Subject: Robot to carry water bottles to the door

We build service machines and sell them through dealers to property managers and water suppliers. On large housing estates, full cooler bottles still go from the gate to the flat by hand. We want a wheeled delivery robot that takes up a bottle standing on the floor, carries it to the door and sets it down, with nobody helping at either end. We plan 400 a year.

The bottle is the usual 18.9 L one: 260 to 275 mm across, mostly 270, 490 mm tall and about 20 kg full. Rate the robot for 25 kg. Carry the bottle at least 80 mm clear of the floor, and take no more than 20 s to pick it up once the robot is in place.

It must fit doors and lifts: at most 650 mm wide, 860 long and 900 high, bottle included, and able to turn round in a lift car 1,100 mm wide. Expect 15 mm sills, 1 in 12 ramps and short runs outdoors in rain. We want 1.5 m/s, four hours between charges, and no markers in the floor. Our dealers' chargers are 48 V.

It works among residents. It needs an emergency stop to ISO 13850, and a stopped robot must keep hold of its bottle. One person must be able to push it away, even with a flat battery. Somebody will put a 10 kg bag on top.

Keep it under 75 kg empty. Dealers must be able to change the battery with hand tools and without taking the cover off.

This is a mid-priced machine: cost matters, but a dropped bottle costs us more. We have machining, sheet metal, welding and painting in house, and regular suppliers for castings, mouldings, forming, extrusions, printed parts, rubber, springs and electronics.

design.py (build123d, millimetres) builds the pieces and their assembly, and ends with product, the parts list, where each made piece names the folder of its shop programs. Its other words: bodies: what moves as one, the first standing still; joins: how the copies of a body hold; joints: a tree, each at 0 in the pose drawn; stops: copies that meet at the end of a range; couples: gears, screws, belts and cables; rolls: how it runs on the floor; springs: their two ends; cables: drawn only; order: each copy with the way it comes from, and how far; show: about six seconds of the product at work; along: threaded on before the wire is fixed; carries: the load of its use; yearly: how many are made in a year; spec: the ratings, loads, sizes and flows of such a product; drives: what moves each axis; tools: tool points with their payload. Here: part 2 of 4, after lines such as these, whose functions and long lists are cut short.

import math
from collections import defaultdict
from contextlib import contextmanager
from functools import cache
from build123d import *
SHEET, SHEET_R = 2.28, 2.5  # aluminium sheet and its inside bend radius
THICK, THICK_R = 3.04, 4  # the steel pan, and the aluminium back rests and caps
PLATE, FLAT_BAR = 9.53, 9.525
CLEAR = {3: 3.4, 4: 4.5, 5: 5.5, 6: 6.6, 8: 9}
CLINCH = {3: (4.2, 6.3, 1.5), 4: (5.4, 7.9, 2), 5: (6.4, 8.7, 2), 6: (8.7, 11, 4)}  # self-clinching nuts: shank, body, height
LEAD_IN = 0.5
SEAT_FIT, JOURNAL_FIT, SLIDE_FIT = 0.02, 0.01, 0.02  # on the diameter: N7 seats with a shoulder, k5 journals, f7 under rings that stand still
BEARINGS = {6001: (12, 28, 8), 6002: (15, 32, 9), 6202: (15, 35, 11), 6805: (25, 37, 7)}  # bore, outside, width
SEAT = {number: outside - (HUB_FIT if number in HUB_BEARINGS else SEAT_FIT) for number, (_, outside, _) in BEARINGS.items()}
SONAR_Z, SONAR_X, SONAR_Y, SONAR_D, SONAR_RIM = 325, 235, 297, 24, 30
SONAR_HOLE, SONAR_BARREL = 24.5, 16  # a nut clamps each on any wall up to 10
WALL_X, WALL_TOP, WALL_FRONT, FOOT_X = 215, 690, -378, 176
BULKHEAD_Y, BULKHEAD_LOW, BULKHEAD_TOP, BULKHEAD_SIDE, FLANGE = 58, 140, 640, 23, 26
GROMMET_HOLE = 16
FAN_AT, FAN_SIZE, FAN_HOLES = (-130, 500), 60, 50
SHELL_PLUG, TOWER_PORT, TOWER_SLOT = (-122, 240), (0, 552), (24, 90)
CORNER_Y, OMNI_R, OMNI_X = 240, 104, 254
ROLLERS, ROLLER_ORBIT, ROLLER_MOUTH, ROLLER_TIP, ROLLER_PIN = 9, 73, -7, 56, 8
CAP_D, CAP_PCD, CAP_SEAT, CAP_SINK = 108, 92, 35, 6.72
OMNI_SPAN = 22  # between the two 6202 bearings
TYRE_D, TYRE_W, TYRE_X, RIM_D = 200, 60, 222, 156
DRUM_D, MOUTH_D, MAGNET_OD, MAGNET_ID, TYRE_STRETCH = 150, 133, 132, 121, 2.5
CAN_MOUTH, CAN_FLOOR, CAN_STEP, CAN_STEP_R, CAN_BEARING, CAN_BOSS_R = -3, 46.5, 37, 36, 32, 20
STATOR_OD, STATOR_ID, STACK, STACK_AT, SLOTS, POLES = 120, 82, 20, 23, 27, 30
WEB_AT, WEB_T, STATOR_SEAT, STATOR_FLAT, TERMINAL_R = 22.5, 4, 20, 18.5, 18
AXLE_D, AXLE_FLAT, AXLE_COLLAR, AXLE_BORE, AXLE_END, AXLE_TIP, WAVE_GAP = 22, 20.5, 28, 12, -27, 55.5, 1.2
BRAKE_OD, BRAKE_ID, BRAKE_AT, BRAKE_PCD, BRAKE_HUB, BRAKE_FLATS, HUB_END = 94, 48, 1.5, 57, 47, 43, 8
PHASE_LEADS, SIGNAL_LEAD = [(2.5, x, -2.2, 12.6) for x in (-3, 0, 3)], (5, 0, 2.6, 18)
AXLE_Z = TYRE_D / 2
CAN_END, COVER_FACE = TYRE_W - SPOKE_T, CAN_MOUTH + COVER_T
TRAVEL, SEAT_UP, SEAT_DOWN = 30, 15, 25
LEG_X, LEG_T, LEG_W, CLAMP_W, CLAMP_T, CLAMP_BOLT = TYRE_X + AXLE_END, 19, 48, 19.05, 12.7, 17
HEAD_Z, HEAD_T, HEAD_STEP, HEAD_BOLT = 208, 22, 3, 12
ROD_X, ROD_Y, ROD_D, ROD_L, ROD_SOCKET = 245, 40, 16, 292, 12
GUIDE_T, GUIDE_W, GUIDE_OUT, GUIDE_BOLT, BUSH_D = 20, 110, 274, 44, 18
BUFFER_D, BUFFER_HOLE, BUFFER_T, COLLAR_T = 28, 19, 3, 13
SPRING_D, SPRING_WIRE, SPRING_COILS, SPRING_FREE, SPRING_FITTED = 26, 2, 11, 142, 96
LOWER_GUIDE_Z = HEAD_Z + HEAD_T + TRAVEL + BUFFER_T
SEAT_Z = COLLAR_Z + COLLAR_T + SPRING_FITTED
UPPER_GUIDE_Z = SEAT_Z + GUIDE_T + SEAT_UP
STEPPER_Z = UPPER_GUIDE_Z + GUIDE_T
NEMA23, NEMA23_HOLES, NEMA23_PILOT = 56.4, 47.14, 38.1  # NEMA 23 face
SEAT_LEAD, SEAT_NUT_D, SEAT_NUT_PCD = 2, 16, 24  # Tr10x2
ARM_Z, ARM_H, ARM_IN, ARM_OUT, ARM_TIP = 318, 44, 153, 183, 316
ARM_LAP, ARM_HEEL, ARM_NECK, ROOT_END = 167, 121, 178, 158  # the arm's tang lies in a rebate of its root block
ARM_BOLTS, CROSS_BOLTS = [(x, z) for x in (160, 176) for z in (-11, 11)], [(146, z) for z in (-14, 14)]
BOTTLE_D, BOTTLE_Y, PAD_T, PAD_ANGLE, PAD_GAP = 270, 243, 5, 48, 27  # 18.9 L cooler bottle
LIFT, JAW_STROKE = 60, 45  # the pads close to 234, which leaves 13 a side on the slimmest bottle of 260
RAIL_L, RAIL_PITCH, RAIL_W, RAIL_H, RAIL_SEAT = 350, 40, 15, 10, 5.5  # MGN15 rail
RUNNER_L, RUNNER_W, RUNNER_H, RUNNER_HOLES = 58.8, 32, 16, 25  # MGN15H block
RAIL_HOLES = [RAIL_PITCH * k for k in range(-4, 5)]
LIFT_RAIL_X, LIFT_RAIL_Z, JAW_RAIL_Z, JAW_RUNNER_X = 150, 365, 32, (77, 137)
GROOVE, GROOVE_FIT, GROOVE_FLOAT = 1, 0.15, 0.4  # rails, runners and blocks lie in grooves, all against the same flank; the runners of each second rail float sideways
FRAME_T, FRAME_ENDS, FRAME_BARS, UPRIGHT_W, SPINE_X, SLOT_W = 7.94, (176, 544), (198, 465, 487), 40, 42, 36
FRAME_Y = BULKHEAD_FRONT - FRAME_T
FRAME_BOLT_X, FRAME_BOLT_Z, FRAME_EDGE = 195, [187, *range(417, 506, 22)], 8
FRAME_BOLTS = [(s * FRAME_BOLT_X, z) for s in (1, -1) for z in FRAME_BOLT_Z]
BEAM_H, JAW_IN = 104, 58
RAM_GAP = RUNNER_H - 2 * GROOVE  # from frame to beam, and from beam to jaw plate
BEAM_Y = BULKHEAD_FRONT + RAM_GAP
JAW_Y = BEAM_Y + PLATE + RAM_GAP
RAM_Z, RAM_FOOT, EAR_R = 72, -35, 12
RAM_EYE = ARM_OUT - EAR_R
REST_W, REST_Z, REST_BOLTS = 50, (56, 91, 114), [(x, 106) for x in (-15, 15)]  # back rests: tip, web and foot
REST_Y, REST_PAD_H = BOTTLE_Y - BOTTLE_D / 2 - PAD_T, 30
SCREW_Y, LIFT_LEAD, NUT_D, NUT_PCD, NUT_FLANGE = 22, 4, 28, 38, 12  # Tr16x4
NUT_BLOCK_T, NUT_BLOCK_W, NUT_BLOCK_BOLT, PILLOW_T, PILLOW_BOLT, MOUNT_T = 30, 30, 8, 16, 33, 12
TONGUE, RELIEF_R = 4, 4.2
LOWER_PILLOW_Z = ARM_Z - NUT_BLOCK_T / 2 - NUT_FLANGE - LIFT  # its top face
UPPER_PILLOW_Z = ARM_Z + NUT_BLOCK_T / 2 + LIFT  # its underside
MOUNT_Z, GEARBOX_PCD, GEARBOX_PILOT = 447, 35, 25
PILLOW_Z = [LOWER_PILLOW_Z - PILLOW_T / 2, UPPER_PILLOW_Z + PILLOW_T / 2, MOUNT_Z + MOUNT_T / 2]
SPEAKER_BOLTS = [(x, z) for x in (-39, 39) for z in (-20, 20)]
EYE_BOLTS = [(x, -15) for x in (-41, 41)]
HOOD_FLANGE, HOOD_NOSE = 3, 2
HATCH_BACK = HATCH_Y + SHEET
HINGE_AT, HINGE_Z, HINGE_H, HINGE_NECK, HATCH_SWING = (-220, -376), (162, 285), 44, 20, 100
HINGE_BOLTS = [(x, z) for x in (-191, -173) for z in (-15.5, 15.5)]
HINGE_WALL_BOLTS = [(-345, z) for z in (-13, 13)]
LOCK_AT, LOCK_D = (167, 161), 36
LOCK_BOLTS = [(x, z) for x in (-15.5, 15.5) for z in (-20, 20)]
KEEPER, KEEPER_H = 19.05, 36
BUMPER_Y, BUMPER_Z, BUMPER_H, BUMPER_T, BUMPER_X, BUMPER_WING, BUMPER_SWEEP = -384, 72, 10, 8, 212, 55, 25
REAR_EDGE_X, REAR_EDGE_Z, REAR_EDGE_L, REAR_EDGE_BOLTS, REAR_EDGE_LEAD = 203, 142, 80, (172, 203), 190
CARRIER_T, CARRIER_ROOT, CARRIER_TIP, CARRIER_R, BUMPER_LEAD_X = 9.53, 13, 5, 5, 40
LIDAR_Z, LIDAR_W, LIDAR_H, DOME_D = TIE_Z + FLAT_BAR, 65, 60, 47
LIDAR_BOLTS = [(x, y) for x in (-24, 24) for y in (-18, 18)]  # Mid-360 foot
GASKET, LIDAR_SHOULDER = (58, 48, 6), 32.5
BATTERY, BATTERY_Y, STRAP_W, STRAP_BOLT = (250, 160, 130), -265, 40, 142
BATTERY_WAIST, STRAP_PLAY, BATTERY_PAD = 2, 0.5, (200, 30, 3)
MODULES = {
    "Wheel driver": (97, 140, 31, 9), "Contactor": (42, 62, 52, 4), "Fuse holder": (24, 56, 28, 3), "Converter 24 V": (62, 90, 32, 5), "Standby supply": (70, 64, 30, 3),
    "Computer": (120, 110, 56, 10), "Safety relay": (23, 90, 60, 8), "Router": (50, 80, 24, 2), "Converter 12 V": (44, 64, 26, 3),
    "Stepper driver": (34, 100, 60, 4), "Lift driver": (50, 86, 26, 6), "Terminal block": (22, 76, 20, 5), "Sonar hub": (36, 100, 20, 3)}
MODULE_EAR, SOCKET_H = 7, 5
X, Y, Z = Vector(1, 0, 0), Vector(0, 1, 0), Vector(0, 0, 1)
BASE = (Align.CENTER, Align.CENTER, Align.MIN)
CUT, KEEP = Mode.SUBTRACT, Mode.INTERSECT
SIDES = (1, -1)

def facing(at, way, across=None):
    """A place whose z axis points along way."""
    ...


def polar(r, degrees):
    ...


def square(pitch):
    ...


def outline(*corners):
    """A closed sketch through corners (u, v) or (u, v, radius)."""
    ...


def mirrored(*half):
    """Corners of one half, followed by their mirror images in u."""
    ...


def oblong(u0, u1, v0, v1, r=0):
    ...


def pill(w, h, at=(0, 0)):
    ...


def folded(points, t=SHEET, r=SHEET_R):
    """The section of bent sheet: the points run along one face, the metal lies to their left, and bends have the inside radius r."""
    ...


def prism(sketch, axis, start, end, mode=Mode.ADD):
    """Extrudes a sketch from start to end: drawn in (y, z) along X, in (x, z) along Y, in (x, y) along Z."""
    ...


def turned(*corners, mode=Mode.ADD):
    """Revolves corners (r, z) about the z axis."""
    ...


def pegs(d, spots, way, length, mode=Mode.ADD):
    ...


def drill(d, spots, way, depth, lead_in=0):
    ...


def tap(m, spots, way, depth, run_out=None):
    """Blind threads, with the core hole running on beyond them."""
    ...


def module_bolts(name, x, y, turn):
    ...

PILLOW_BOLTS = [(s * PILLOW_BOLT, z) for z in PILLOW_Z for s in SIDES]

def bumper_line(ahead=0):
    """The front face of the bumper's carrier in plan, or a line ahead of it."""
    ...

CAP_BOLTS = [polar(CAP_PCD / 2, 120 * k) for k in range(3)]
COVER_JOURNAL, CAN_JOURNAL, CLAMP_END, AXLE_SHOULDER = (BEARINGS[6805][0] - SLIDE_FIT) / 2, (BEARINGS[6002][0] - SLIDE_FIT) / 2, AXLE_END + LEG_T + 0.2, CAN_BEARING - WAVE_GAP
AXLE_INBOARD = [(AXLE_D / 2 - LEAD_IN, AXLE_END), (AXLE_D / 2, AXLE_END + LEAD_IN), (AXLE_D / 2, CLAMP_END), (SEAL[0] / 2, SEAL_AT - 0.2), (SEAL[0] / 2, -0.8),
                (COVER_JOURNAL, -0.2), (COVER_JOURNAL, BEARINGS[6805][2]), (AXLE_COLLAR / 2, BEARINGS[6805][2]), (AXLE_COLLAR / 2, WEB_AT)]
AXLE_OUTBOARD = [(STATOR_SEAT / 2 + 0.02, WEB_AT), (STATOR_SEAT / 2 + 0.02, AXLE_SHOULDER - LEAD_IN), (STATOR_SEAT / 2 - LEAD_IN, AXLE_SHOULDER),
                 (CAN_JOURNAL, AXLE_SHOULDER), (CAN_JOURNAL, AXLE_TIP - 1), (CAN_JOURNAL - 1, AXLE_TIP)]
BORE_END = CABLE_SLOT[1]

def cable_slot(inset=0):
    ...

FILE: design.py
def make_motor_axle():  # y is up
    with BuildPart() as axle:
        turned((0, AXLE_END), *AXLE_INBOARD, *AXLE_OUTBOARD, (0, AXLE_TIP))
        turned((0, AXLE_END), (AXLE_BORE / 2, AXLE_END), (AXLE_BORE / 2, BORE_END), (0, BORE_END + 0.3 * AXLE_BORE), mode=CUT)
        prism(oblong(-AXLE_D, AXLE_D, -AXLE_D, AXLE_D / 2 - AXLE_FLAT), Z, AXLE_END, CLAMP_END, CUT)
        prism(oblong(-AXLE_D, AXLE_D, -AXLE_D, STATOR_SEAT / 2 - STATOR_FLAT), Z, WEB_AT, AXLE_SHOULDER, CUT)  # keys the stator
        prism(cable_slot(), Y, -AXLE_D, 0, CUT)
    return axle.part


# ======== Suspension

CLAMP_FACE = AXLE_D / 2 - AXLE_FLAT
LEG_TOP = HEAD_Z + HEAD_STEP - AXLE_Z


def make_leg():
    """Its origin lies on the axle, y is up; the clamp draws the axle into the seat by its flat."""
    low = CLAMP_FACE + 0.5
    with BuildPart() as leg:
        prism(oblong(-LEG_W / 2, LEG_W / 2, low, LEG_TOP), Z, 0, LEG_T)
        prism(pill(AXLE_D + 0.06, 2 * AXLE_D, (0, -AXLE_D / 2)), Z, 0, LEG_T, CUT)
        prism(pill(22, 56, (0, 52)), Z, 0, LEG_T, CUT)
        tap(6, [(s * CLAMP_BOLT, low, LEG_T / 2) for s in SIDES], Y, 16)
        tap(8, [(s * HEAD_BOLT, LEG_TOP, LEG_T / 2) for s in SIDES], -Y, 19)
    return leg.part


def make_axle_clamp():
    with BuildPart() as clamp:
        Box(LEG_W, CLAMP_W, CLAMP_T, align=BASE)
        drill(CLEAR[6], [(s * CLAMP_BOLT, 0, 0) for s in SIDES], Z, CLAMP_T)
    return clamp.part


RODS = [(0, s * ROD_Y) for s in SIDES]  # the tower's pieces have their origin between the rods


def make_head():
    inner = LEG_X - ROD_X
    with BuildPart() as head:
        half = [(inner, LEG_W / 2), (-26, LEG_W / 2, 8), (-14, ROD_Y + 14, 10), (14, ROD_Y + 14, 10)]
        prism(outline(*half, *[(c[0], -c[1], *c[2:]) for c in half[::-1]]), Z, 0, HEAD_T)
        prism(oblong(inner, inner + LEG_T, -LEG_W, LEG_W), Z, 0, HEAD_STEP, CUT)
        drill(ROD_D, [(x, y, HEAD_T) for x, y in RODS], -Z, ROD_SOCKET, LEAD_IN)
        drill(CLEAR[8], [(x, y, 0) for x, y in RODS + [(inner + LEG_T / 2, s * HEAD_BOLT) for s in SIDES]], Z, HEAD_T)
    return head.part


def guide_block():
    inner, outer = WALL_X - ROD_X, GUIDE_OUT - ROD_X
    prism(oblong(inner, outer, -GUIDE_W / 2, GUIDE_W / 2, 3), Z, 0, GUIDE_T)
    drill(BUSH_D, [(x, y, GUIDE_T) for x, y in RODS], -Z, GUIDE_T, LEAD_IN)
    tap(6, [(inner, s * GUIDE_BOLT, GUIDE_T / 2) for s in SIDES], X, 13)
    tap(5, [(outer, s * ROD_Y, GUIDE_T / 2) for s in SIDES], -X, 11)


def make_lower_guide():
    with BuildPart() as guide:
        guide_block()
        prism(oblong(-21, 21, -22, 22, 8), Z, 0, GUIDE_T, CUT)
    return guide.part


def make_upper_guide():
    with BuildPart() as guide:
        guide_block()
        drill(NEMA23_PILOT + 0.1, [(0, 0, GUIDE_T)], -Z, GUIDE_T, LEAD_IN)
        tap(4, [(x, y, GUIDE_T) for x, y in square(NEMA23_HOLES)], -Z, 10)
    return guide.part


SEAT_NUT_BOLTS = [(0, s * SEAT_NUT_PCD / 2) for s in SIDES]


def make_spring_seat():
    with BuildPart() as seat:
        prism(pill(30, 2 * ROD_Y + 30), Z, 0, GUIDE_T)
        drill(BUSH_D, [(x, y, GUIDE_T) for x, y in RODS], -Z, GUIDE_T, LEAD_IN)
        drill(SEAT_NUT_D + 0.5, [(0, 0, GUIDE_T)], -Z, GUIDE_T, LEAD_IN)
        drill(CLEAR[3], [(x, y, 0) for x, y in SEAT_NUT_BOLTS], Z, GUIDE_T)
    return seat.part


def make_tower_plate():
    span = UPPER_GUIDE_Z - LOWER_GUIDE_Z
    with BuildPart() as plate:
        prism(oblong(-ROD_Y - 9, ROD_Y + 9, -9, span + 7, 6), Z, 0, SHEET)
        prism(pill(56, span - 50, (0, span / 2)), Z, 0, SHEET, CUT)
        drill(CLEAR[5], [(s * ROD_Y, v, 0) for s in SIDES for v in (0, span)], Z, SHEET)
    return plate.part


def make_spring():
    with BuildPart() as spring:
        Cylinder(SPRING_D / 2, SPRING_FITTED, align=BASE)
        drill(SPRING_D - 2 * SPRING_WIRE, [(0, 0, 0)], Z, SPRING_FITTED)
    return spring.part


def make_buffer():
    with BuildPart() as buffer:
        Cylinder(BUFFER_D / 2, BUFFER_T, align=BASE)
        drill(BUFFER_HOLE, [(0, 0, 0)], Z, BUFFER_T)
    return buffer.part


# ======== Lift and jaws

def runner_bolts(u, v):
    return [(u + a, v + b) for a, b in square(RUNNER_HOLES)]


BEAM_BOLTS = [p for s in SIDES for e in SIDES for p in runner_bolts(s * LIFT_RAIL_X, e * JAW_RAIL_Z)]
JAW_BOLTS = [p for x in JAW_RUNNER_X for e in SIDES for p in runner_bolts(x, e * JAW_RAIL_Z)]


def groove(width, at, axis, length, face):
    """A locating groove along X or Z, in a plate's face that lies at y = face."""
    across, along = (at - width / 2, at + width / 2), (-length / 2, length / 2)
    prism(oblong(*along, *across) if axis == X else oblong(*across, *along), Y, face - GROOVE, face + GROOVE, CUT)


# Grooves: width, place
LIFT_RAIL_GROOVES = [(RAIL_W + GROOVE_FIT, s * LIFT_RAIL_X) for s in SIDES]
JAW_RAIL_GROOVES = [(RAIL_W + GROOVE_FIT, s * JAW_RAIL_Z) for s in SIDES]
BEAM_GROOVES = [(RUNNER_W + GROOVE_FIT, LIFT_RAIL_X), (NUT_BLOCK_W + GROOVE_FIT, 0), (RUNNER_W + GROOVE_FLOAT, -LIFT_RAIL_X)]
JAW_GROOVES = [(RUNNER_W + GROOVE_FIT, JAW_RAIL_Z), (RUNNER_W + GROOVE_FLOAT, -JAW_RAIL_Z)]


def frame_slot(stock=0):
    return oblong(stock - SLOT_W / 2, SLOT_W / 2 - stock, PILLOW_Z[0] - PILLOW_T / 2 - 6 + stock, FRAME_BARS[1] - stock, RELIEF_R)


def frame_outline():
    (low, high), (sill, lintel, top) = FRAME_ENDS, FRAME_BARS
    inner, outer, ear = LIFT_RAIL_X - UPRIGHT_W / 2, LIFT_RAIL_X + UPRIGHT_W / 2, FRAME_BOLT_X + FRAME_EDGE
    ear_low, ear_high = FRAME_BOLT_Z[1] - FRAME_EDGE, FRAME_BOLT_Z[-1] + FRAME_EDGE
    with BuildSketch(mode=Mode.PRIVATE) as ladder:
        add(outline(*mirrored((ear, low, 6), (ear, sill, 6), (outer, sill, 6), (outer, ear_low, 6), (ear, ear_low, 6), (ear, ear_high, 6), (outer, ear_high, 6), (outer, high, 4), (inner, high, 4), (inner, top, 8))))
        for s in SIDES:
            add(oblong(s * SPINE_X, s * inner, sill, lintel, 8), mode=CUT)
            add(oblong(s * outer, s * (FRAME_BOLT_X - FRAME_EDGE), ear_low + 12, ear_high - 12, 6), mode=CUT)
    return ladder.sketch


def make_lift_frame():  # its two grooves and its slot, cut in one set-up, line up the rails, the screw and the motor
    with BuildPart() as frame:
        prism(frame_outline(), Y, 0, FRAME_T)
        prism(frame_slot(), Y, 0, FRAME_T, CUT)
        for width, x in LIFT_RAIL_GROOVES:
            groove(width, x, Z, 2 * BULKHEAD_TOP, FRAME_T)
        drill(3, [(s * LIFT_RAIL_X, 0, LIFT_RAIL_Z + z) for s in SIDES for z in RAIL_HOLES], Y, FRAME_T)
        drill(4, [(x, 0, z) for x, z in FRAME_BOLTS], Y, FRAME_T)
        drill(CLEAR[5], [(x, 0, z) for x, z in PILLOW_BOLTS], Y, FRAME_T)
    return frame.part


def beam_outline():
    """Each ear takes an actuator's foot, and hooks round the actuator to carry a back rest."""
    near, far, (_, web, foot) = RAM_FOOT + EAR_R, RAM_FOOT - EAR_R, REST_Z
    upper = [(RAIL_L / 2, BEAM_H / 2, 4), (near, BEAM_H / 2, 6), (near, web + 7, 6), (REST_W / 2, web + 7, 3), (REST_W / 2, foot, 3), (far, foot, 16), (far, BEAM_H / 2, 6), (-RAIL_L / 2, BEAM_H / 2, 4)]
    with BuildSketch(mode=Mode.PRIVATE) as plate:
        add(outline(*upper, *[(-u, -v, r) for u, v, r in upper]))
        for s in SIDES:
            add(pill(100, 30, (s * 75, 0)), mode=CUT)
    return plate.sketch


def make_beam():
    with BuildPart() as beam:
        prism(beam_outline(), Y, 0, PLATE)
        for width, x in BEAM_GROOVES:
            groove(width, x, Z, BEAM_H, 0)
        for width, z in JAW_RAIL_GROOVES:
            groove(width, z, X, RAIL_L, PLATE)
        drill(3, [(x, 0, s * JAW_RAIL_Z) for s in SIDES for x in RAIL_HOLES], Y, PLATE)
        drill(CLEAR[3], [(x, 0, z) for x, z in BEAM_BOLTS], Y, PLATE)
        drill(CLEAR[6], [(s * NUT_BLOCK_BOLT, 0, 0) for s in SIDES], Y, PLATE)
        drill(5, [(s * RAM_FOOT, 0, s * RAM_Z) for s in SIDES], Y, PLATE)
        drill(4, [(x, 0, s * z) for s in SIDES for x, z in REST_BOLTS], Y, PLATE)
    return beam.part


def make_back_rest():  # the bottle docks against two of these, which keep it upright between the pads
    tip, web, foot = REST_Z
    with BuildPart() as rest:
        prism(folded([(BEAM_Y + PLATE, foot), (BEAM_Y + PLATE, web), (REST_Y - THICK, web), (REST_Y - THICK, tip)], THICK, THICK_R), X, -REST_W / 2, REST_W / 2)
        drill(CLEAR[4], [(x, BEAM_Y + PLATE, z) for x, z in REST_BOLTS], Y, THICK)
    return rest.part


def make_rest_pad():
    with BuildPart() as pad:
        Box(REST_W, REST_PAD_H, PAD_T, align=BASE)
    return pad.part


def jaw_outline():
    top, near = RAM_Z + EAR_R, RAM_EYE - EAR_R
    return outline((ARM_OUT, top, 10), (near, top, 10), (near, BEAM_H / 2, 6), (JAW_IN, BEAM_H / 2, 3), (JAW_IN, -BEAM_H / 2, 3), (ARM_OUT, -BEAM_H / 2, 3))


def make_jaw_plate():
    with BuildPart() as plate:
        prism(jaw_outline(), Y, 0, PLATE)
        for width, z in JAW_GROOVES:
            groove(width, z, X, 2 * ARM_OUT, 0)
        drill(CLEAR[3], [(x, 0, z) for x, z in JAW_BOLTS], Y, PLATE)
        drill(CLEAR[5], [(x, 0, z) for x, z in ARM_BOLTS + [(RAM_EYE, RAM_Z)]], Y, PLATE)
    return plate.part


def make_arm_root():
    foot = JAW_Y + PLATE
    with BuildPart() as root:
        prism(outline((ARM_IN, foot), (ARM_OUT, foot), (ARM_OUT, ARM_HEEL), (ARM_LAP, ARM_HEEL, 6), (ARM_LAP, ROOT_END), (ARM_IN, ROOT_END, 2)), Z, -ARM_H / 2, ARM_H / 2)
        tap(5, [(x, foot, z) for x, z in ARM_BOLTS], Y, 12)
        drill(CLEAR[6], [(ARM_IN, y, z) for y, z in CROSS_BOLTS], X, ARM_LAP - ARM_IN)
    return root.part


def make_arm():
    with BuildPart() as arm:
        with BuildSketch(Plane.XY.offset(-ARM_H / 2)):
            add(outline((ARM_LAP, ARM_HEEL, 6.5), (ARM_OUT, ARM_HEEL), (ARM_OUT, ARM_TIP, 8), (ARM_IN, ARM_TIP, 4), (ARM_IN, ARM_NECK, 2), (ARM_LAP, ARM_NECK, 6)))
            with Locations((PAD_GAP, BOTTLE_Y)):
                Circle(BOTTLE_D / 2 + PAD_T, mode=CUT)
        extrude(amount=ARM_H)
        drill(6, [(ARM_LAP, y, z) for y, z in CROSS_BOLTS], X, ARM_OUT - ARM_LAP)
    return arm.part


def make_pad():
    """Its origin lies on the bottle's axis."""
    with BuildPart() as pad:
        revolve(Plane.XY.rotated((0, 0, -PAD_ANGLE / 2)) * (Plane.XZ * oblong(BOTTLE_D / 2, BOTTLE_D / 2 + PAD_T, -ARM_H / 2, ARM_H / 2)), Axis.Z, PAD_ANGLE)
    return pad.part


NUT_BOLTS = [polar(NUT_PCD / 2, 45 + 90 * k) for k in range(4)]
GEARBOX_BOLTS = [polar(GEARBOX_PCD / 2, 45 + 90 * k) for k in range(4)]


def make_nut_block():  # the lift screw's pieces have their origin on its axis
    reach = BEAM_Y + GROOVE - SCREW_Y
    with BuildPart() as block:
        prism(outline(*mirrored((23, -23, 10), (23, 18, 4), (NUT_BLOCK_W / 2, 24, 8), (NUT_BLOCK_W / 2, reach, LEAD_IN))), Z, 0, NUT_BLOCK_T)
        drill(NUT_D + 0.1, [(0, 0, 0)], Z, NUT_BLOCK_T, LEAD_IN)
        tap(5, [(x, y, 0) for x, y in NUT_BOLTS], Z, 12)
        tap(6, [(s * NUT_BLOCK_BOLT, reach, NUT_BLOCK_T / 2) for s in SIDES], -Y, 13)
    return block.part


def pillow(height):
    """A block that bears on the lift frame, with a tongue in its slot."""
    back, tongue = FRAME_Y - SCREW_Y, (SLOT_W - GROOVE_FIT) / 2
    prism(outline(*mirrored((23, -23, 12), (23, 0, 10), (PILLOW_BOLT + 7, 10, 4), (PILLOW_BOLT + 7, back), (tongue, back), (tongue, back + TONGUE, 1))), Z, 0, height)
    drill(2 * RELIEF_R, [(s * (tongue + RELIEF_R), back, 0) for s in SIDES], Z, height)  # the cutter's room beside the tongue
    tap(5, [(s * PILLOW_BOLT, back, height / 2) for s in SIDES], -Y, 11)


def make_screw_block():
    with BuildPart() as block:
        pillow(PILLOW_T)
        drill(SEAT[6001], [(0, 0, PILLOW_T)], -Z, 9, LEAD_IN)
        drill(22, [(0, 0, 0)], Z, PILLOW_T)
    return block.part


def make_motor_mount():
    with BuildPart() as mount:
        pillow(MOUNT_T)
        drill(GEARBOX_PILOT + 0.1, [(0, 0, MOUNT_T)], -Z, MOUNT_T, LEAD_IN)
        drill(CLEAR[4], [(x, y, 0) for x, y in GEARBOX_BOLTS], Z, MOUNT_T)
    return mount.part


# ======== Bought pieces

def ring(outer, inner, start, end):
    with BuildPart() as part:
        turned((inner / 2, start), (outer / 2, start), (outer / 2, end), (inner / 2, end))
    return part.part


def hexagon(flats, bore, height):
    with BuildPart() as part:
        with BuildSketch():
            RegularPolygon(flats / 2, 6, major_radius=False)
            Circle(bore / 2, mode=CUT)
        extrude(amount=height)
    return part.part


def make_screw(standard, m, length):
    """Head diameter, head height and key as in ISO 4762, ISO 7380 and ISO 10642."""
    d, h, key = {"ISO4762": {3: (5.5, 3, 2.5), 4: (7, 4, 3), 5: (8.5, 5, 4), 6: (10, 6, 5), 8: (13, 8, 6)},
                 "ISO7380": {3: (5.7, 1.65, 2), 4: (7.6, 2.2, 2.5), 5: (9.5, 2.75, 3), 6: (10.5, 3.3, 4), 8: (14, 4.4, 5)},
                 "ISO10642": {3: (6.72, 0, 2)}}[standard][m]
    head = {"ISO4762": [(m / 2, 0), (d / 2, 0), (d / 2, h)],
            "ISO7380": [(m / 2, 0), (d / 2, 0), (d / 2, 0.15 * h), (0.4 * d, 0.6 * h), (0.28 * d, h)],
            "ISO10642": [(m / 2, (m - d) / 2), (d / 2, 0)]}[standard]
    with BuildPart() as screw:
        turned((0, -length), (m / 2, -length), *head, (0, h))
        with BuildSketch(Plane.XY.offset(h)):
            RegularPolygon(key / 2, 6, major_radius=False)
        extrude(amount=-0.4 * m, mode=CUT)
    return screw.part


def make_clinch_nut(m):
    shank, body, height = CLINCH[m]
    with BuildPart() as nut:
        turned((m / 2, -0.9), (shank / 2, -0.9), (shank / 2, 0), (body / 2, 0), (body / 2, height), (m / 2, height))
    return nut.part


def make_bearing_ring(number, inner):
    bore, outside, width = BEARINGS[number]
    split_at = bore + 0.32 * (outside - bore)
    with BuildPart() as race:
        add(ring(split_at, bore, 0, width) if inner else ring(outside, split_at + 0.5, 0, width))
        chamfer(race.edges().filter_by(GeomType.CIRCLE).group_by(SortBy.RADIUS)[0 if inner else -1], 0.3)
    return race.part


def roller_seat(k):
    """The place of a roller in its wheel, z axis along its pin."""
    return Rot(0, 0, 360 / ROLLERS * k) * facing((0, ROLLER_ORBIT, 0), -X, Y)


def make_omni_hub():
    """Hub with nine cranked brackets: each holds one roller's pin inside its mouth, and the tip of the pin before."""
    half, seat = OMNI_SPAN / 2, SEAT[6202] / 2
    with BuildPart(mode=Mode.PRIVATE) as bracket:
        prism(outline((-22, 24), (-16.5, 22), (-16.6, 35), (-8.4, 45.4), (19, 60.5), (19, 80), (16, 80), (16, 73.2), (-4.9, 98.1), (-6.9, 96.4), (15, 70.3), (15, 62), (-10.4, 47.6), (-19.6, 36.2)), Z, -6, 6)
        pegs(ROLLER_PIN, [(17, ROLLER_ORBIT, 0)], X, ROLLER_TIP + 1.5 - 17)
    with BuildPart() as hub:
        turned((seat, -31), (50, -31), (50, -28), (33, -26), (33, 27), (52, CAP_SEAT - 6), (52, CAP_SEAT), (seat, CAP_SEAT), (seat, half), (15, half), (15, -half), (seat, -half))
        with PolarLocations(0, ROLLERS):
            add(bracket.part, rotation=(0, 180, 0))
        drill(3, [(x, y, CAP_SEAT - 6) for x, y in CAP_BOLTS], Z, 6)
    return hub.part


def make_roller():
    """A bell whose outline is the wheel's circle; its mouth takes the tip of the roller before."""
    rim = lambda u: (math.sqrt(OMNI_R ** 2 - u ** 2) - ROLLER_ORBIT, u)
    bore = ROLLER_PIN / 2 + 0.1
    with BuildPart() as roller:
        with BuildSketch(Plane.XZ):
            with BuildLine():
                ThreePointArc(rim(ROLLER_MOUTH), rim(ROLLER_TIP / 2), rim(ROLLER_TIP))
                Polyline(rim(ROLLER_TIP), (bore, ROLLER_TIP), (bore, 19.5), (17, 19.5), (rim(ROLLER_MOUTH)[0] - 1.6, ROLLER_MOUTH), rim(ROLLER_MOUTH))
            make_face()
            with Locations(*[rim(u) for u in range(3, ROLLER_TIP - 4, 10)]):
                Rectangle(2.6, 1.6, mode=CUT)
        revolve(axis=Axis.Z)
    return roller.part


def make_tyre():
    """Its bore is drawn free: it is stretched over the drum."""
    r, bead, lip = TYRE_D / 2, DRUM_D / 2 - TYRE_STRETCH, RIM_D / 2 + 0.2
    with BuildPart() as tyre:
        turned((bead, 8), (lip, 8), (lip, 1), (r, 0, 14), (r, TYRE_W, 14), (lip, TYRE_W - 1), (lip, CAN_END), (bead, CAN_END))
    return tyre.part


BRAKE_BOLTS = [polar(BRAKE_PCD / 2, 45 + 90 * k) for k in range(4)]
DISC_D, DISC_AT, DISC_T, ENCODER_RING = 78, 3.2, 2.8, (64, 52, 2.5)

def make_stator():
    r, hub_end = STATOR_ID / 2, AXLE_SHOULDER - LEAD_IN
    with BuildPart() as stator:
        turned((0, WEB_AT), (r, WEB_AT), (r, STACK_AT), (r + 5, STACK_AT), (r + 5, STACK_AT + STACK), (r, STACK_AT + STACK), (r, WEB_AT + WEB_T), (14, WEB_AT + WEB_T), (14, hub_end), (0, hub_end))
        with BuildSketch(Plane.XY.offset(WEB_AT)):
            Circle(STATOR_SEAT / 2)
            add(oblong(-r, r, STATOR_SEAT / 2 - STATOR_FLAT - 0.03, r), mode=KEEP)
        extrude(amount=hub_end - WEB_AT, mode=CUT)
        add(ring(BRAKE_ID - 0.05, BRAKE_ID - 4, WEB_AT - 2, WEB_AT))  # centres the brake
        with Locations((0, 0, STACK_AT + STACK / 2)):
            with PolarLocations(r + 11, SLOTS):
                Box(13, 5, STACK)  # teeth
                Box(8, 9, STACK + 5)  # coils
            with PolarLocations(STATOR_OD / 2 - 2.2, SLOTS):
                Box(3.8, 11.2, STACK)  # pole shoes
        drill(12, [(*polar(32, 90 * k), WEB_AT) for k in range(3)], Z, WEB_T)
        drill(CLEAR[4], [(x, y, WEB_AT) for x, y in BRAKE_BOLTS], Z, WEB_T)
        prism(oblong(-6, 6, -TERMINAL_R - 3, -TERMINAL_R), Z, HUB_END + 2, WEB_AT)  # terminal and Hall board
        drill(2, [(0, -TERMINAL_R - 1.5, WEB_AT)], Z, WEB_T)
    return stator.part


def make_magnet_ring():
    with BuildPart() as rotor:
        add(ring(MAGNET_OD - 0.05, MAGNET_ID + 5, STACK_AT, STACK_AT + STACK))
        with Locations((0, 0, STACK_AT + STACK / 2)):
            with PolarLocations(MAGNET_ID / 2 + 1.5, POLES):
                Box(3, 10, STACK)
    return rotor.part


def make_brake():
    """Friction plate, the disc's room, then armature, springs and coil."""
    with BuildPart() as brake:
        add(ring(BRAKE_OD, BRAKE_ID, BRAKE_AT, WEB_AT))
        drill(DISC_D + 4, [(0, 0, DISC_AT - 0.15)], Z, DISC_T + 0.3)
        drill(4, [(x, y, WEB_AT) for x, y in BRAKE_BOLTS], -Z, 7.5)
    return brake.part


def make_brake_disc():
    with BuildPart() as disc:
        with BuildSketch(Plane.XY.offset(DISC_AT)):
            Circle(DISC_D / 2)
            RegularPolygon(BRAKE_FLATS / 2 + 0.1, 6, major_radius=False, mode=CUT)
        extrude(amount=DISC_T)
    return disc.part


def make_slot_liner():
    with BuildPart() as liner:
        prism(cable_slot(), Y, -AXLE_COLLAR / 2, -AXLE_BORE / 2)
        prism(cable_slot(0.6), Y, -AXLE_COLLAR / 2, 0, CUT)
    return liner.part


def make_cable_seal():
    with BuildPart() as seal:
        pegs(AXLE_BORE + 0.8, [(0, 0, AXLE_END)], Z, 10)
        for d, x, y, _ in (*PHASE_LEADS, SIGNAL_LEAD):
            drill(d, [(x, y, AXLE_END)], Z, 10)
    return seal.part


def make_encoder_head():
    outside, inside, thickness = ENCODER_RING
    with BuildPart() as head:
        prism(oblong(-7, 7, -outside / 2, 1 - TERMINAL_R, 1), Z, WEB_AT + WEB_T, WEB_AT + WEB_T + 2)
        prism(oblong(-7, 7, -outside / 2, 1 - inside / 2, 1), Z, WEB_AT + WEB_T, CAN_STEP - thickness - 1)
    return head.part


def make_guide_rod():
    with BuildPart() as rod:
        Cylinder(ROD_D / 2 - 0.01, ROD_L, align=BASE)
        chamfer(rod.edges().filter_by(GeomType.CIRCLE), 1)
        drill(8, [(0, 0, 0)], Z, 20)
    return rod.part


def slit_clamp(m, at, z, outer):
    """The tangential screw of a clamping hub whose slit runs toward +y: counterbore, clearance hole and thread."""
    drill(m, [(0, at, z)], -X, outer)
    drill(CLEAR[m], [(0, at, z)], X, outer)
    drill(1.5 * m + 1.4, [(CLAMP_SEAT, at, z)], X, outer)


CLAMP_SEAT, COLLAR_BOLT, COUPLING_BOLT, COUPLING_HUBS = 4, 12, 8.5, (-9, 7)


def make_collar():
    with BuildPart() as collar:
        add(ring(34, ROD_D - 0.02, 0, COLLAR_T))
        prism(oblong(-0.8, 0.8, 0, 18), Z, 0, COLLAR_T, CUT)
        slit_clamp(5, COLLAR_BOLT, COLLAR_T / 2, 17)
    return collar.part


def make_stepper():
    half = NEMA23 / 2
    with BuildPart() as motor:
        prism(oblong(-half, half, -half, half, 4), Z, 0, 56)
        for x, y in square(NEMA23):
            prism(oblong(x - 9.5, x + 9.5, y - 9.5, y + 9.5, 4.5), Z, 5, 56, CUT)
        pegs(NEMA23_PILOT, [(0, 0, 0)], -Z, 1.6)
        pegs(42, [(0, 0, 56)], Z, 12)  # encoder
        drill(5, [(x, y, 0) for x, y in square(NEMA23_HOLES)], Z, 5)
        turned((0, -2), (5.05, -2), (5.05, 9.95), (14.05, 9.95), (14.05, 45.05), (0, 45.05), mode=CUT)
    return motor.part


def make_stepper_screw():
    stop = SEAT_Z - SEAT_DOWN - STEPPER_Z
    with BuildPart() as screw:
        turned((0, stop - 4), (7, stop - 4), (7, stop), (5, stop), (5, 10), (14, 10), (14, 45), (0, 45))
    return screw.part


def make_seat_nut():
    with BuildPart() as nut:
        turned((5.05, -GUIDE_T), (SEAT_NUT_D / 2, -GUIDE_T), (SEAT_NUT_D / 2, 0), (15, 0), (15, 6), (5.05, 6))
        drill(3, [(x, y, 0) for x, y in SEAT_NUT_BOLTS], Z, 6)
    return nut.part


def rail_section(play):
    w = RAIL_W / 2 + play
    return outline(*mirrored((w, 0), (w, 5.5 + play), (w - 1.2, 7), (w, 8.5 - play), (w, RAIL_H + play)))


def make_rail():
    with BuildPart() as rail:
        prism(rail_section(0), X, -RAIL_L / 2, RAIL_L / 2)
        drill(3.5, [(x, 0, 0) for x in RAIL_HOLES], Z, RAIL_H)
        drill(6, [(x, 0, RAIL_SEAT) for x in RAIL_HOLES], Z, RAIL_H)
    return rail.part


def make_runner():
    with BuildPart() as runner:
        prism(oblong(-RUNNER_W / 2, RUNNER_W / 2, 4, RUNNER_H), X, -RUNNER_L / 2, RUNNER_L / 2)
        prism(rail_section(0.03), X, -RUNNER_L / 2, RUNNER_L / 2, CUT)
        drill(3, [(x, y, RUNNER_H) for x, y in square(RUNNER_HOLES)], -Z, 4.5)
    return runner.part


SHAFT_END = MOUNT_Z - 20  # where the gear motor's shaft ends, in the coupling


def make_lift_screw():
    low, high, journal = LOWER_PILLOW_Z - 1, UPPER_PILLOW_Z + 1, (BEARINGS[6001][0] + JOURNAL_FIT) / 2
    with BuildPart() as screw:
        turned((0, low - 8), (journal, low - 8), (journal, low), (8, low), (8, high), (journal, high), (journal, high + 8), (5, high + 8), (5, SHAFT_END - 2), (0, SHAFT_END - 2))
    return screw.part


def make_lift_nut():
    with BuildPart() as nut:
        turned((8.05, -NUT_FLANGE), (24, -NUT_FLANGE), (24, 0), (NUT_D / 2, 0), (NUT_D / 2, 28), (8.05, 28))
        drill(CLEAR[5], [(x, y, 0) for x, y in NUT_BOLTS], -Z, NUT_FLANGE)
        drill(9, [(x, y, -NUT_FLANGE) for x, y in NUT_BOLTS], Z, 6)
    return nut.part


def make_coupling():
    with BuildPart() as coupling:
        turned((5, -15), (12.5, -15), (12.5, -3), (10, -3), (10, 1), (12.5, 1), (12.5, 13), (4, 13), (4, -1), (5, -1))
        prism(oblong(-0.5, 0.5, 0, 13), Z, -15, 13, CUT)
        for z in COUPLING_HUBS:
            slit_clamp(3, COUPLING_BOLT, z, 13)
    return coupling.part


def make_gear_motor():
    with BuildPart() as motor:
        turned((4.05, -2), (GEARBOX_PILOT / 2, -2), (GEARBOX_PILOT / 2, 0), (21, 0), (21, 45), (18, 45), (18, 147), (0, 147), (0, 16.05), (10.05, 16.05), (10.05, 9.95), (4.05, 9.95))
        prism(oblong(-21, 21, -21, 21, 5), Z, 45, 107)
        drill(4, [(x, y, 0) for x, y in GEARBOX_BOLTS], Z, 9)
    return motor.part


def make_gear_motor_shaft():
    with BuildPart() as shaft:
        end = SHAFT_END - MOUNT_Z - MOUNT_T
        turned((0, end), (4, end), (4, 10), (10, 10), (10, 16), (0, 16))
    return shaft.part


RAM_L, RAM_NOSE, RAM_PISTON = RAM_EYE - RAM_FOOT, 146, 133  # along the actuator, from its foot


def make_jaw_actuator():
    with BuildPart() as case:
        prism(oblong(-12, 12, -17, 17, 5), X, 14, RAM_NOSE)
        prism(outline((-8, -8, 7), (15, -8), (15, 8), (-8, 8, 7)), Y, -RAM_GAP / 2, RAM_GAP / 2)
        drill(5.1, [(0, -RAM_GAP / 2, 0)], Y, RAM_GAP)
        drill(9, [(0, RAM_GAP / 2, 0)], -Y, 2)
        drill(14.1, [(RAM_PISTON - JAW_STROKE, 0, 0)], X, JAW_STROKE + 6)
        drill(10.1, [(RAM_PISTON, 0, 0)], X, RAM_NOSE - RAM_PISTON)
    return case.part


def make_jaw_actuator_rod():
    with BuildPart() as rod:
        pegs(14, [(RAM_PISTON, 0, 0)], X, 6)
        pegs(10, [(RAM_PISTON, 0, 0)], X, RAM_L - RAM_PISTON - 5)
        pegs(16, [(RAM_L, -RAM_GAP / 2, 0)], Y, RAM_GAP)
        drill(5, [(RAM_L, -RAM_GAP / 2, 0)], Y, RAM_GAP)
    return rod.part


HINGE_BACK = HATCH_BACK - HINGE_AT[1]  # hinge leaves have their origin on the pin


def make_hinge_leaf():
    """Its gooseneck reaches round the shell's edge."""
    with BuildPart() as leaf:
        with BuildSketch(Plane.XY.offset(-HINGE_NECK / 2)):
            Circle(17.5)
            Circle(14.5, mode=CUT)
            add(oblong(-1.5, 20, HINGE_BACK, 20), mode=KEEP)
            add(oblong(-1.5, 1.5, 0, 16))
            Circle(3)
        extrude(amount=HINGE_NECK)
        prism(oblong(15, 54, HINGE_BACK, HINGE_BACK + 3), Z, -HINGE_H / 2, HINGE_H / 2)
        drill(3.1, [(0, 0, -HINGE_H / 2)], Z, HINGE_H)
        drill(3, [(x - HINGE_AT[0], HINGE_BACK, z) for x, z in HINGE_BOLTS], Y, 3)
    return leaf.part


def make_hinge_foot():
    """Two knuckles with their pin, and a bridge that the neck stops on."""
    wall = -WALL_X - HINGE_AT[0]
    swung = lambda u, v: tuple(Vector(u, v).rotate(Axis.Z, -HATCH_SWING))[:2]
    with BuildPart() as foot:
        prism(outline((-3, -3.5, 2.5), (wall, -3.5), (wall, 38), (wall - 5, 38), (wall - 5, 6), (-3, 3)), Z, -HINGE_H / 2, HINGE_H / 2)
        prism(oblong(-4, wall, -4, 19), Z, -HINGE_NECK / 2 - 0.1, HINGE_NECK / 2 + 0.1, CUT)
        prism(outline(swung(1.5, 3.2), swung(1.5, 5), swung(3, 5), swung(3, 3.2)), Z, -HINGE_H / 2, HINGE_H / 2)
        pegs(3, [(0, 0, -HINGE_H / 2)], Z, HINGE_H)
        drill(4, [(wall, y - HINGE_AT[1], z) for y, z in HINGE_WALL_BOLTS], -X, 5)
    return foot.part


def make_lock_case():
    with BuildPart() as case:
        prism(oblong(-21, 21, -26, 26, 5), Y, 0, 15)
        for lug in (oblong(10, 18, -12, -7), oblong(-12, -7, 10, 18)):  # the cam's stops
            prism(lug, Y, 15, KEEPER + 3)
        drill(10.1, [(0, 0, 0)], Y, 15)
        drill(3, [(x, 0, z) for x, z in LOCK_BOLTS], Y, 7)
    return case.part


def make_lock_knob():
    face = -SHEET - 4
    with BuildPart() as knob:
        pegs(LOCK_D, [(0, -0.1, 0)], -Y, -face - 0.1)
        fillet(knob.edges().sort_by(Axis.Y)[0], 1.5)
        drill(LOCK_D - 7, [(0, face, 0)], Y, 0.6)
        for x in (-8, 0, 8):  # the three dials
            prism(oblong(x - 2.6, x + 2.6, -6.5, 6.5), Y, face, face + 2.5, CUT)
            pegs(13, [(x - 1.8, face + 6.2 - 0.3, 0)], X, 3.6)
        prism(oblong(-LOCK_D, LOCK_D, -LOCK_D, LOCK_D), Y, -0.1, 10, CUT)
        pegs(10, [(0, -0.1, 0)], Y, KEEPER + 1)
        pegs(13, [(0, 15.1, 0)], Y, KEEPER - 14)
        prism(pill(45, 14, (15.5, 0)), Y, KEEPER + 0.5, KEEPER + 3)
    return knob.part


def make_bumper_edge():
    with BuildPart() as edge:
        (ex, ey), (cx, cy), *_ = bumper_line()[::-1]
        (fx, fy), (gx, gy), *_ = bumper_line(BUMPER_T)[::-1]
        prism(outline((-ex, ey), (-cx, cy, CARRIER_R), (cx, cy, CARRIER_R), (ex, ey), (fx, fy), (gx, gy, 50), (-gx, gy, 50), (-fx, fy)), Z, -BUMPER_H / 2, BUMPER_H / 2)
        fillet([e for e in edge.edges() if abs(e.center().Z) > 1 and e.length > 8 and e.center().Y < BUMPER_Y - BUMPER_T / 2 + max(abs(e.center().X) - BUMPER_X, 0) * math.tan(math.radians(BUMPER_SWEEP)) and abs(e.center().X) < ex - 5], 4)
        for s in SIDES:  # end caps
            with Locations(Pos(s * ex, ey) * Rot(0, 0, s * BUMPER_SWEEP) * Pos(-s * 10, -BUMPER_T / 2 - 0.5)):
                Box(22, BUMPER_T + 1, BUMPER_H + 2)
    return edge.part


def make_rear_edge():
    with BuildPart() as edge:
        Box(REAR_EDGE_L, BUMPER_H, BUMPER_T, align=BASE)
        fillet(edge.edges().filter_by(Axis.X).group_by(Axis.Z)[-1], 4)
        with Locations(*[(s * (REAR_EDGE_L / 2 - 4), 0, 0) for s in SIDES]):  # end caps
            Box(8, BUMPER_H + 2, BUMPER_T - 1, align=BASE)
    return edge.part


# Panel fittings: z = 0 is the panel's face, and z points out of it.

def make_sonar_collar():
    with BuildPart() as collar:
        turned((8.5, 1.5), (SONAR_RIM / 2 - 1, 1.5), (SONAR_RIM / 2, 0), (SONAR_D / 2, 0), (SONAR_D / 2, -SONAR_BARREL), (8.5, -SONAR_BARREL))
    return collar.part


def make_sonar():
    with BuildPart() as sonar:
        turned((0, 1.2), (8.5, 1.2), (8.5, -SONAR_BARREL), (10, -SONAR_BARREL), (10, -22), (0, -22))
    return sonar.part


LAMP_L, BUTTON_L, KEY_L, PROBE_L, PROBE_TIP = 22, 44, 30, 30, BEAM_Y - BULKHEAD_Y - 1.5


def make_lamp():
    with BuildPart() as lamp:
        turned((0, -LAMP_L), (6, -LAMP_L), (6, 0), (7.5, 0), (7.5, 6, 5), (0, 6))
    return lamp.part


def make_release_button():
    with BuildPart() as button:
        turned((0, -LAMP_L), (6, -LAMP_L), (6, 0), (8.5, 0), (8.5, 2), (7.5, 3), (5, 3), (5, 2.5), (4.5, 2.5), (4.5, 4.5), (0, 4.5))
    return button.part


def make_probe():
    with BuildPart() as probe:
        turned((0, -PROBE_L), (4, -PROBE_L), (4, 0), (6.5, 0), (6.5, 4), (4, 4), (4, PROBE_TIP), (0, PROBE_TIP))
    return probe.part


SOCKET_L, PLUG_TAIL = 14, (0, 26, 24)


def make_shell_socket():
    with BuildPart() as socket:
        turned((0, -SOCKET_L), (6, -SOCKET_L), (6, 0), (8.5, 0), (8.5, 4), (6, 4), (6, 12), (0, 12))
        prism(oblong(-4, 4, -4, 3, 2.5), Z, 6, 12, CUT)  # keyed
    return socket.part


def make_shell_plug():
    """Angled, with its tail up."""
    with BuildPart() as plug:
        turned((6, 5), (7.5, 5), (7.5, 31), (0, 31), (0, 12), (6, 12))
        prism(oblong(-3.95, 3.95, -3.95, 2.95, 2.5), Z, 6, 12)
        pegs(11, [PLUG_TAIL], -Y, PLUG_TAIL[1])
    return plug.part


def make_stop_switch():
    with BuildPart() as switch:
        turned((0, -BUTTON_L), (10, -BUTTON_L), (10, -16), (11, -16), (11, 0), (14.5, 0), (14.5, 7), (12, 9), (8, 9), (8, 0), (0, 0))
    return switch.part


def make_stop_mushroom():
    with BuildPart() as mushroom:
        turned((0, 4), (8, 4), (8, 14), (18, 16), (18, 23, 3), (12, 24), (0, 24))
    return mushroom.part


def make_key_switch():
    with BuildPart() as switch:
        turned((0, -KEY_L), (9.5, -KEY_L), (9.5, 0), (13, 0), (13, 3), (10, 5), (8, 5), (8, 4), (0, 4))
        prism(oblong(-1.05, 1.05, -3.55, 3.55), Z, -16, 5, CUT)
    return switch.part


def make_keys():
    with BuildPart() as keys:
        prism(outline((-3.5, -16), (3.5, -16), (3.5, 6), (10, 11, 3), (10, 28, 7), (-10, 28, 7), (-10, 11, 3), (-3.5, 6)), X, -1, 1)
        with Locations((0, -12, 23)):
            Torus(9.5, 0.7)
        with BuildSketch(Plane.XY.offset(22)):  # the spare key hangs on the ring
            with Locations((0, -30)):
                Ellipse(10, 12)
            add(outline((-3, -38), (-3, -52), (0, -55), (3, -52), (3, -38)))
        extrude(amount=2)
    return keys.part


def make_speaker_case():
    with BuildPart() as case:
        prism(oblong(-31, 31, -30, 30, 3), Z, 0, 22)
        prism(oblong(-43, 43, -25, 25, 3), Z, 0, 2)
        drill(38, [(0, 0, 22)], -Z, 4)
        drill(6.5, [(x, y, 22) for x, y in square(51)], -Z, 2)
        pegs(5.4, [(x, y, 20) for x, y in square(51)], Z, 1.6)  # the lid's screws
        with Locations(*[(x, y, 21.6) for x, y in square(51)]):
            Box(3.2, 0.7, 2, mode=CUT)
            Box(0.7, 3.2, 2, mode=CUT)
        for z in (9, 16):  # seams of base, frame and lid
            with BuildSketch(Plane.XY.offset(z)):
                Rectangle(64, 62)
                RectangleRounded(61, 59, 2.5, mode=CUT)
            extrude(amount=0.8, mode=CUT)
        drill(CLEAR[3], [(x, y, 0) for x, y in SPEAKER_BOLTS], Z, 2)
    return case.part


def make_speaker_grille():
    with BuildPart() as grille:
        pegs(38, [(0, 0, 18)], Z, 3.6)
    return grille.part


def make_camera():
    with BuildPart() as camera:
        prism(pill(68, 38), Z, 0, 12)
        prism(pill(92, 10, (0, EYE_BOLTS[0][1])), Z, 0, 3)
        prism(oblong(-22, 22, -19, 19, 2), Z, 12, 16)
        prism(oblong(-19, 19, -16, 16, 2), Z, 11, 16, CUT)
        turned((0, 11), (9, 11), (9, 14), (6, 14), (5, 15.5), (0, 16))
        drill(CLEAR[4], [(x, y, 0) for x, y in EYE_BOLTS], Z, 3)
    return camera.part


def make_depth_camera(hood):
    w, h, depth = hood[5]
    with BuildPart() as camera:
        prism(pill(w, h), Z, -HOOD_NOSE - depth, -HOOD_NOSE)
        prism(pill(w - 5.4, h - 5.4), Z, -HOOD_NOSE, -0.6)
        drill(h - 11, [(k * w / 10, 0, -0.6) for k in (-3, -1, 1, 3)], -Z, 0.8)
    return camera.part


LIDAR_PLUG = (0, LIDAR_W / 2 + 10, 12)


def make_lidar_body():
    with BuildPart() as body:
        side = outline(*mirrored((LIDAR_W / 2, 0), (LIDAR_W / 2, 17), (GASKET[0] / 2, LIDAR_SHOULDER)))
        prism(side, X, -LIDAR_W, LIDAR_W)
        prism(side, Y, -LIDAR_W, LIDAR_W, KEEP)
        pegs(GASKET[1], [(0, 0, LIDAR_SHOULDER)], Z, 40 - LIDAR_SHOULDER)
        pegs(12, [LIDAR_PLUG], -Y, 12)
        drill(3, [(x, y, 0) for x, y in LIDAR_BOLTS], Z, 6)
    return body.part


def make_lidar_dome():
    with BuildPart() as dome:
        with BuildSketch(Plane.XZ):
            with BuildLine():
                Polyline((0, LIDAR_H), (0, 40), (DOME_D / 2, 40))
                RadiusArc((DOME_D / 2, 40), (0, LIDAR_H), -23.9)
            make_face()
        revolve(axis=Axis.Z)
    return dome.part


def make_fan():
    half = FAN_SIZE / 2
    with BuildPart() as fan:
        prism(oblong(-half, half, -half, half, 5), Z, 0, 25)
        drill(FAN_SIZE - 3, [(0, 0, 0)], Z, 25)
        pegs(26, [(0, 0, 2)], Z, 23)
        for z in (0, 23):  # finger guards
            with BuildSketch(Plane.XY.offset(z)):
                for r in (24, 18.5, 13):
                    Circle(r)
                    Circle(r - 1.5, mode=CUT)
                Rectangle(FAN_SIZE - 2, 3)
                Rectangle(3, FAN_SIZE - 2)
            extrude(amount=2)
        with Locations((0, 0, 11)):
            with PolarLocations(19, 7):
                Box(15, 14, 1.2, rotation=(40, 0, 0))
        drill(4, [(x, y, 0) for x, y in square(FAN_HOLES)], Z, 10)
    return fan.part


def make_grommet():
    r = GROMMET_HOLE / 2
    with BuildPart() as grommet:
        turned((r - 2, -1.5), (r + 1.2, -1.5), (r + 1.2, 0), (r, 0), (r, SHEET), (r + 1.2, SHEET), (r + 1.2, SHEET + 1.5), (r - 2, SHEET + 1.5))
    return grommet.part


def make_slot_grommet():
    w, h = TOWER_SLOT
    with BuildPart() as grommet:
        prism(pill(w, h), Z, 0, SHEET)
        for z in (-1.2, SHEET):
            prism(pill(w + 2.4, h + 2.4), Z, z, z + 1.2)
        prism(pill(w - 4, h - 4), Z, -1.2, SHEET + 1.2, CUT)
    return grommet.part


BATTERY_POSTS = {"plus": 70, "minus": -70, "data": 20}


def make_battery():
    w, length, h = BATTERY
    with BuildPart() as battery:
        prism(oblong(BATTERY_WAIST - w / 2, w / 2 - BATTERY_WAIST, 0, h - BATTERY_WAIST, 4), Y, -length / 2, length / 2)
        for s in SIDES:
            prism(oblong(-w / 2, w / 2, 0, h, 6), Y, *sorted((s * (STRAP_W / 2 + STRAP_PLAY), s * length / 2)))
        pegs(14, [(x, length / 2 - 20, h) for x in BATTERY_POSTS.values()], Z, SOCKET_H)
        pegs(24, [(80, -length / 2, 90)], -Y, 8)  # charge socket
        drill(16, [(80, -length / 2 - 8, 90)], Y, 7)
        prism(oblong(-50, 50, -length / 2 - 20, -length / 2, 5), Z, 85, 95)  # handle
        prism(oblong(-42, 42, -length / 2 - 14, -length / 2), Z, 85, 95, CUT)
    return battery.part


def sockets(name):
    _, length, h, count = MODULES[name]
    return [(0, (length - 14) * (k / (count - 1) - 0.5), h) for k in range(count)]


def make_module(name):
    """A cased unit with two ears and a row of sockets."""
    w, length, h, _ = MODULES[name]
    with BuildPart() as module:
        prism(oblong(-w / 2, w / 2, -length / 2, length / 2, 3), Z, 0, h)
        prism(pill(11, length + 2 * MODULE_EAR + 11), Z, 0, 2)
        drill(CLEAR[4], [(x, y, 0) for x, y in module_bolts(name, 0, 0, 0)], Z, 2)
        with Locations(*sockets(name)):
            Box(13, 9, SOCKET_H, align=BASE)
        for x in range(14, int(w / 2) - 4, 6):  # cooling ribs
            for s in SIDES:
                prism(oblong(s * x - 1.5, s * x + 1.5, -length / 2, length / 2), Z, h - 5, h, CUT)
    return module.part


# ======== Layout: every copy's place, in the order of assembly

PLACES, BODIES, JOINS, JOINTS, STOPS, COUPLES, DRIVES, SPRINGS = defaultdict(list), {"frame": []}, [], [], [], [], [], []
ORDER = []
open_steps = [ORDER]
SIDE_NAME, END_NAME = {1: "left", -1: "right"}, {1: "rear", -1: "front"}
TURN = {1: Rot(0, 0, 0), -1: Rot(0, 0, 180)}  # the right side's running gear is the left one's, turned round


def xyz(v):
    return [round(c, 3) + 0.0 for c in Vector(v)]


def point(place, *at):
    return (place * Pos(*at)).position


def heading(place, way=Z):
    return point(place, *way) - place.position


def copies(name, places, body="frame"):
    names = []
    for place in places if isinstance(places, list) else [places]:
        PLACES[name].append(place)
        names.append(f"{name}-{len(PLACES[name])}")
    BODIES.setdefault(body, []).extend(names)
    return names


def step(names, way=None, travel=40):
    """way: the side that the copies come from, or a list of moves from their place outward."""
    how = {} if way is None else {"path": way} if isinstance(way, list) else {"from": xyz(way), "travel": travel}
    open_steps[-1].append({"put": names, **how})


def put(name, places, way=None, travel=40, body="frame", join=None):
    """Places copies, which come in from the side way; join is (the other copy, how)."""
    names = copies(name, places, body)
    step(names, way, travel)
    if join:
        JOINS.extend([copy, *join] for copy in names)
    return names if isinstance(places, list) else names[0]


@contextmanager
def group(name, way, travel=40):
    """What is put inside is built aside, and then goes in as one."""
    steps = []
    open_steps.append(steps)
    yield
    open_steps.pop()
    open_steps[-1].append({"group": name, "steps": steps})
    step(["@" + name], way, travel)


def screws(size, spots, way, body="frame", place=Pos()):
    """Screws whose heads bear at spots and whose shanks point along way, both as seen from place."""
    length = int(size.rpartition("x")[2])
    return put(size, [place * facing(p, -way) for p in spots], heading(place, -way), length + 2, body)


def clinch(m, sheet, spots, way, place=Pos()):
    """Self-clinching nuts, whose bodies stand out along way."""
    put(f"Clinch nut M{m}", [place * facing(p, way) for p in spots], heading(place, way), 4, join=(sheet, "press"))


def bearing(number, place, way, inner_body, outer_body, seat):
    inner, outer = copies(f"Bearing {number} inner", place, inner_body) + copies(f"Bearing {number} outer", place, outer_body)
    step([inner, outer], way, 40)
    JOINS.append([outer, seat, "press"])
    return inner


def joint(name, kind, on, at, axis, **more):
    JOINTS.append({"name": name, "type": kind, "on": on, "moves": name, "at": xyz(at), "axis": xyz(axis), **more})


def stops(name, *ends):
    STOPS.extend({"joint": name, "at": at, "between": [a, b]} for at, a, b in ends)


def outward(x, y, z):
    """A place on the left side: z axis outward, y axis up."""
    return facing((x, y, z), X, Y)


def forward(x, y, z):
    return facing((x, y, z), -Y, X)


def rearward(x, y, z):
    return facing((x, y, z), Y, -X)


def panel_fitting(names, place, nut):
    """A threaded fitting, from the front, and its nut behind the sheet."""
    step([copies(name, place)[0] for name in names], heading(place), 60)
    put(nut, place * Pos(0, 0, -SHEET - 4), heading(place, -Z), 45)


LIFT_AT = Pos(0, 0, ARM_Z)
JAW_TURN = {1: LIFT_AT, -1: LIFT_AT * Rot(0, 180, 0)}
RAM_AT = Pos(RAM_FOOT, JAW_Y - RAM_GAP / 2, RAM_Z)
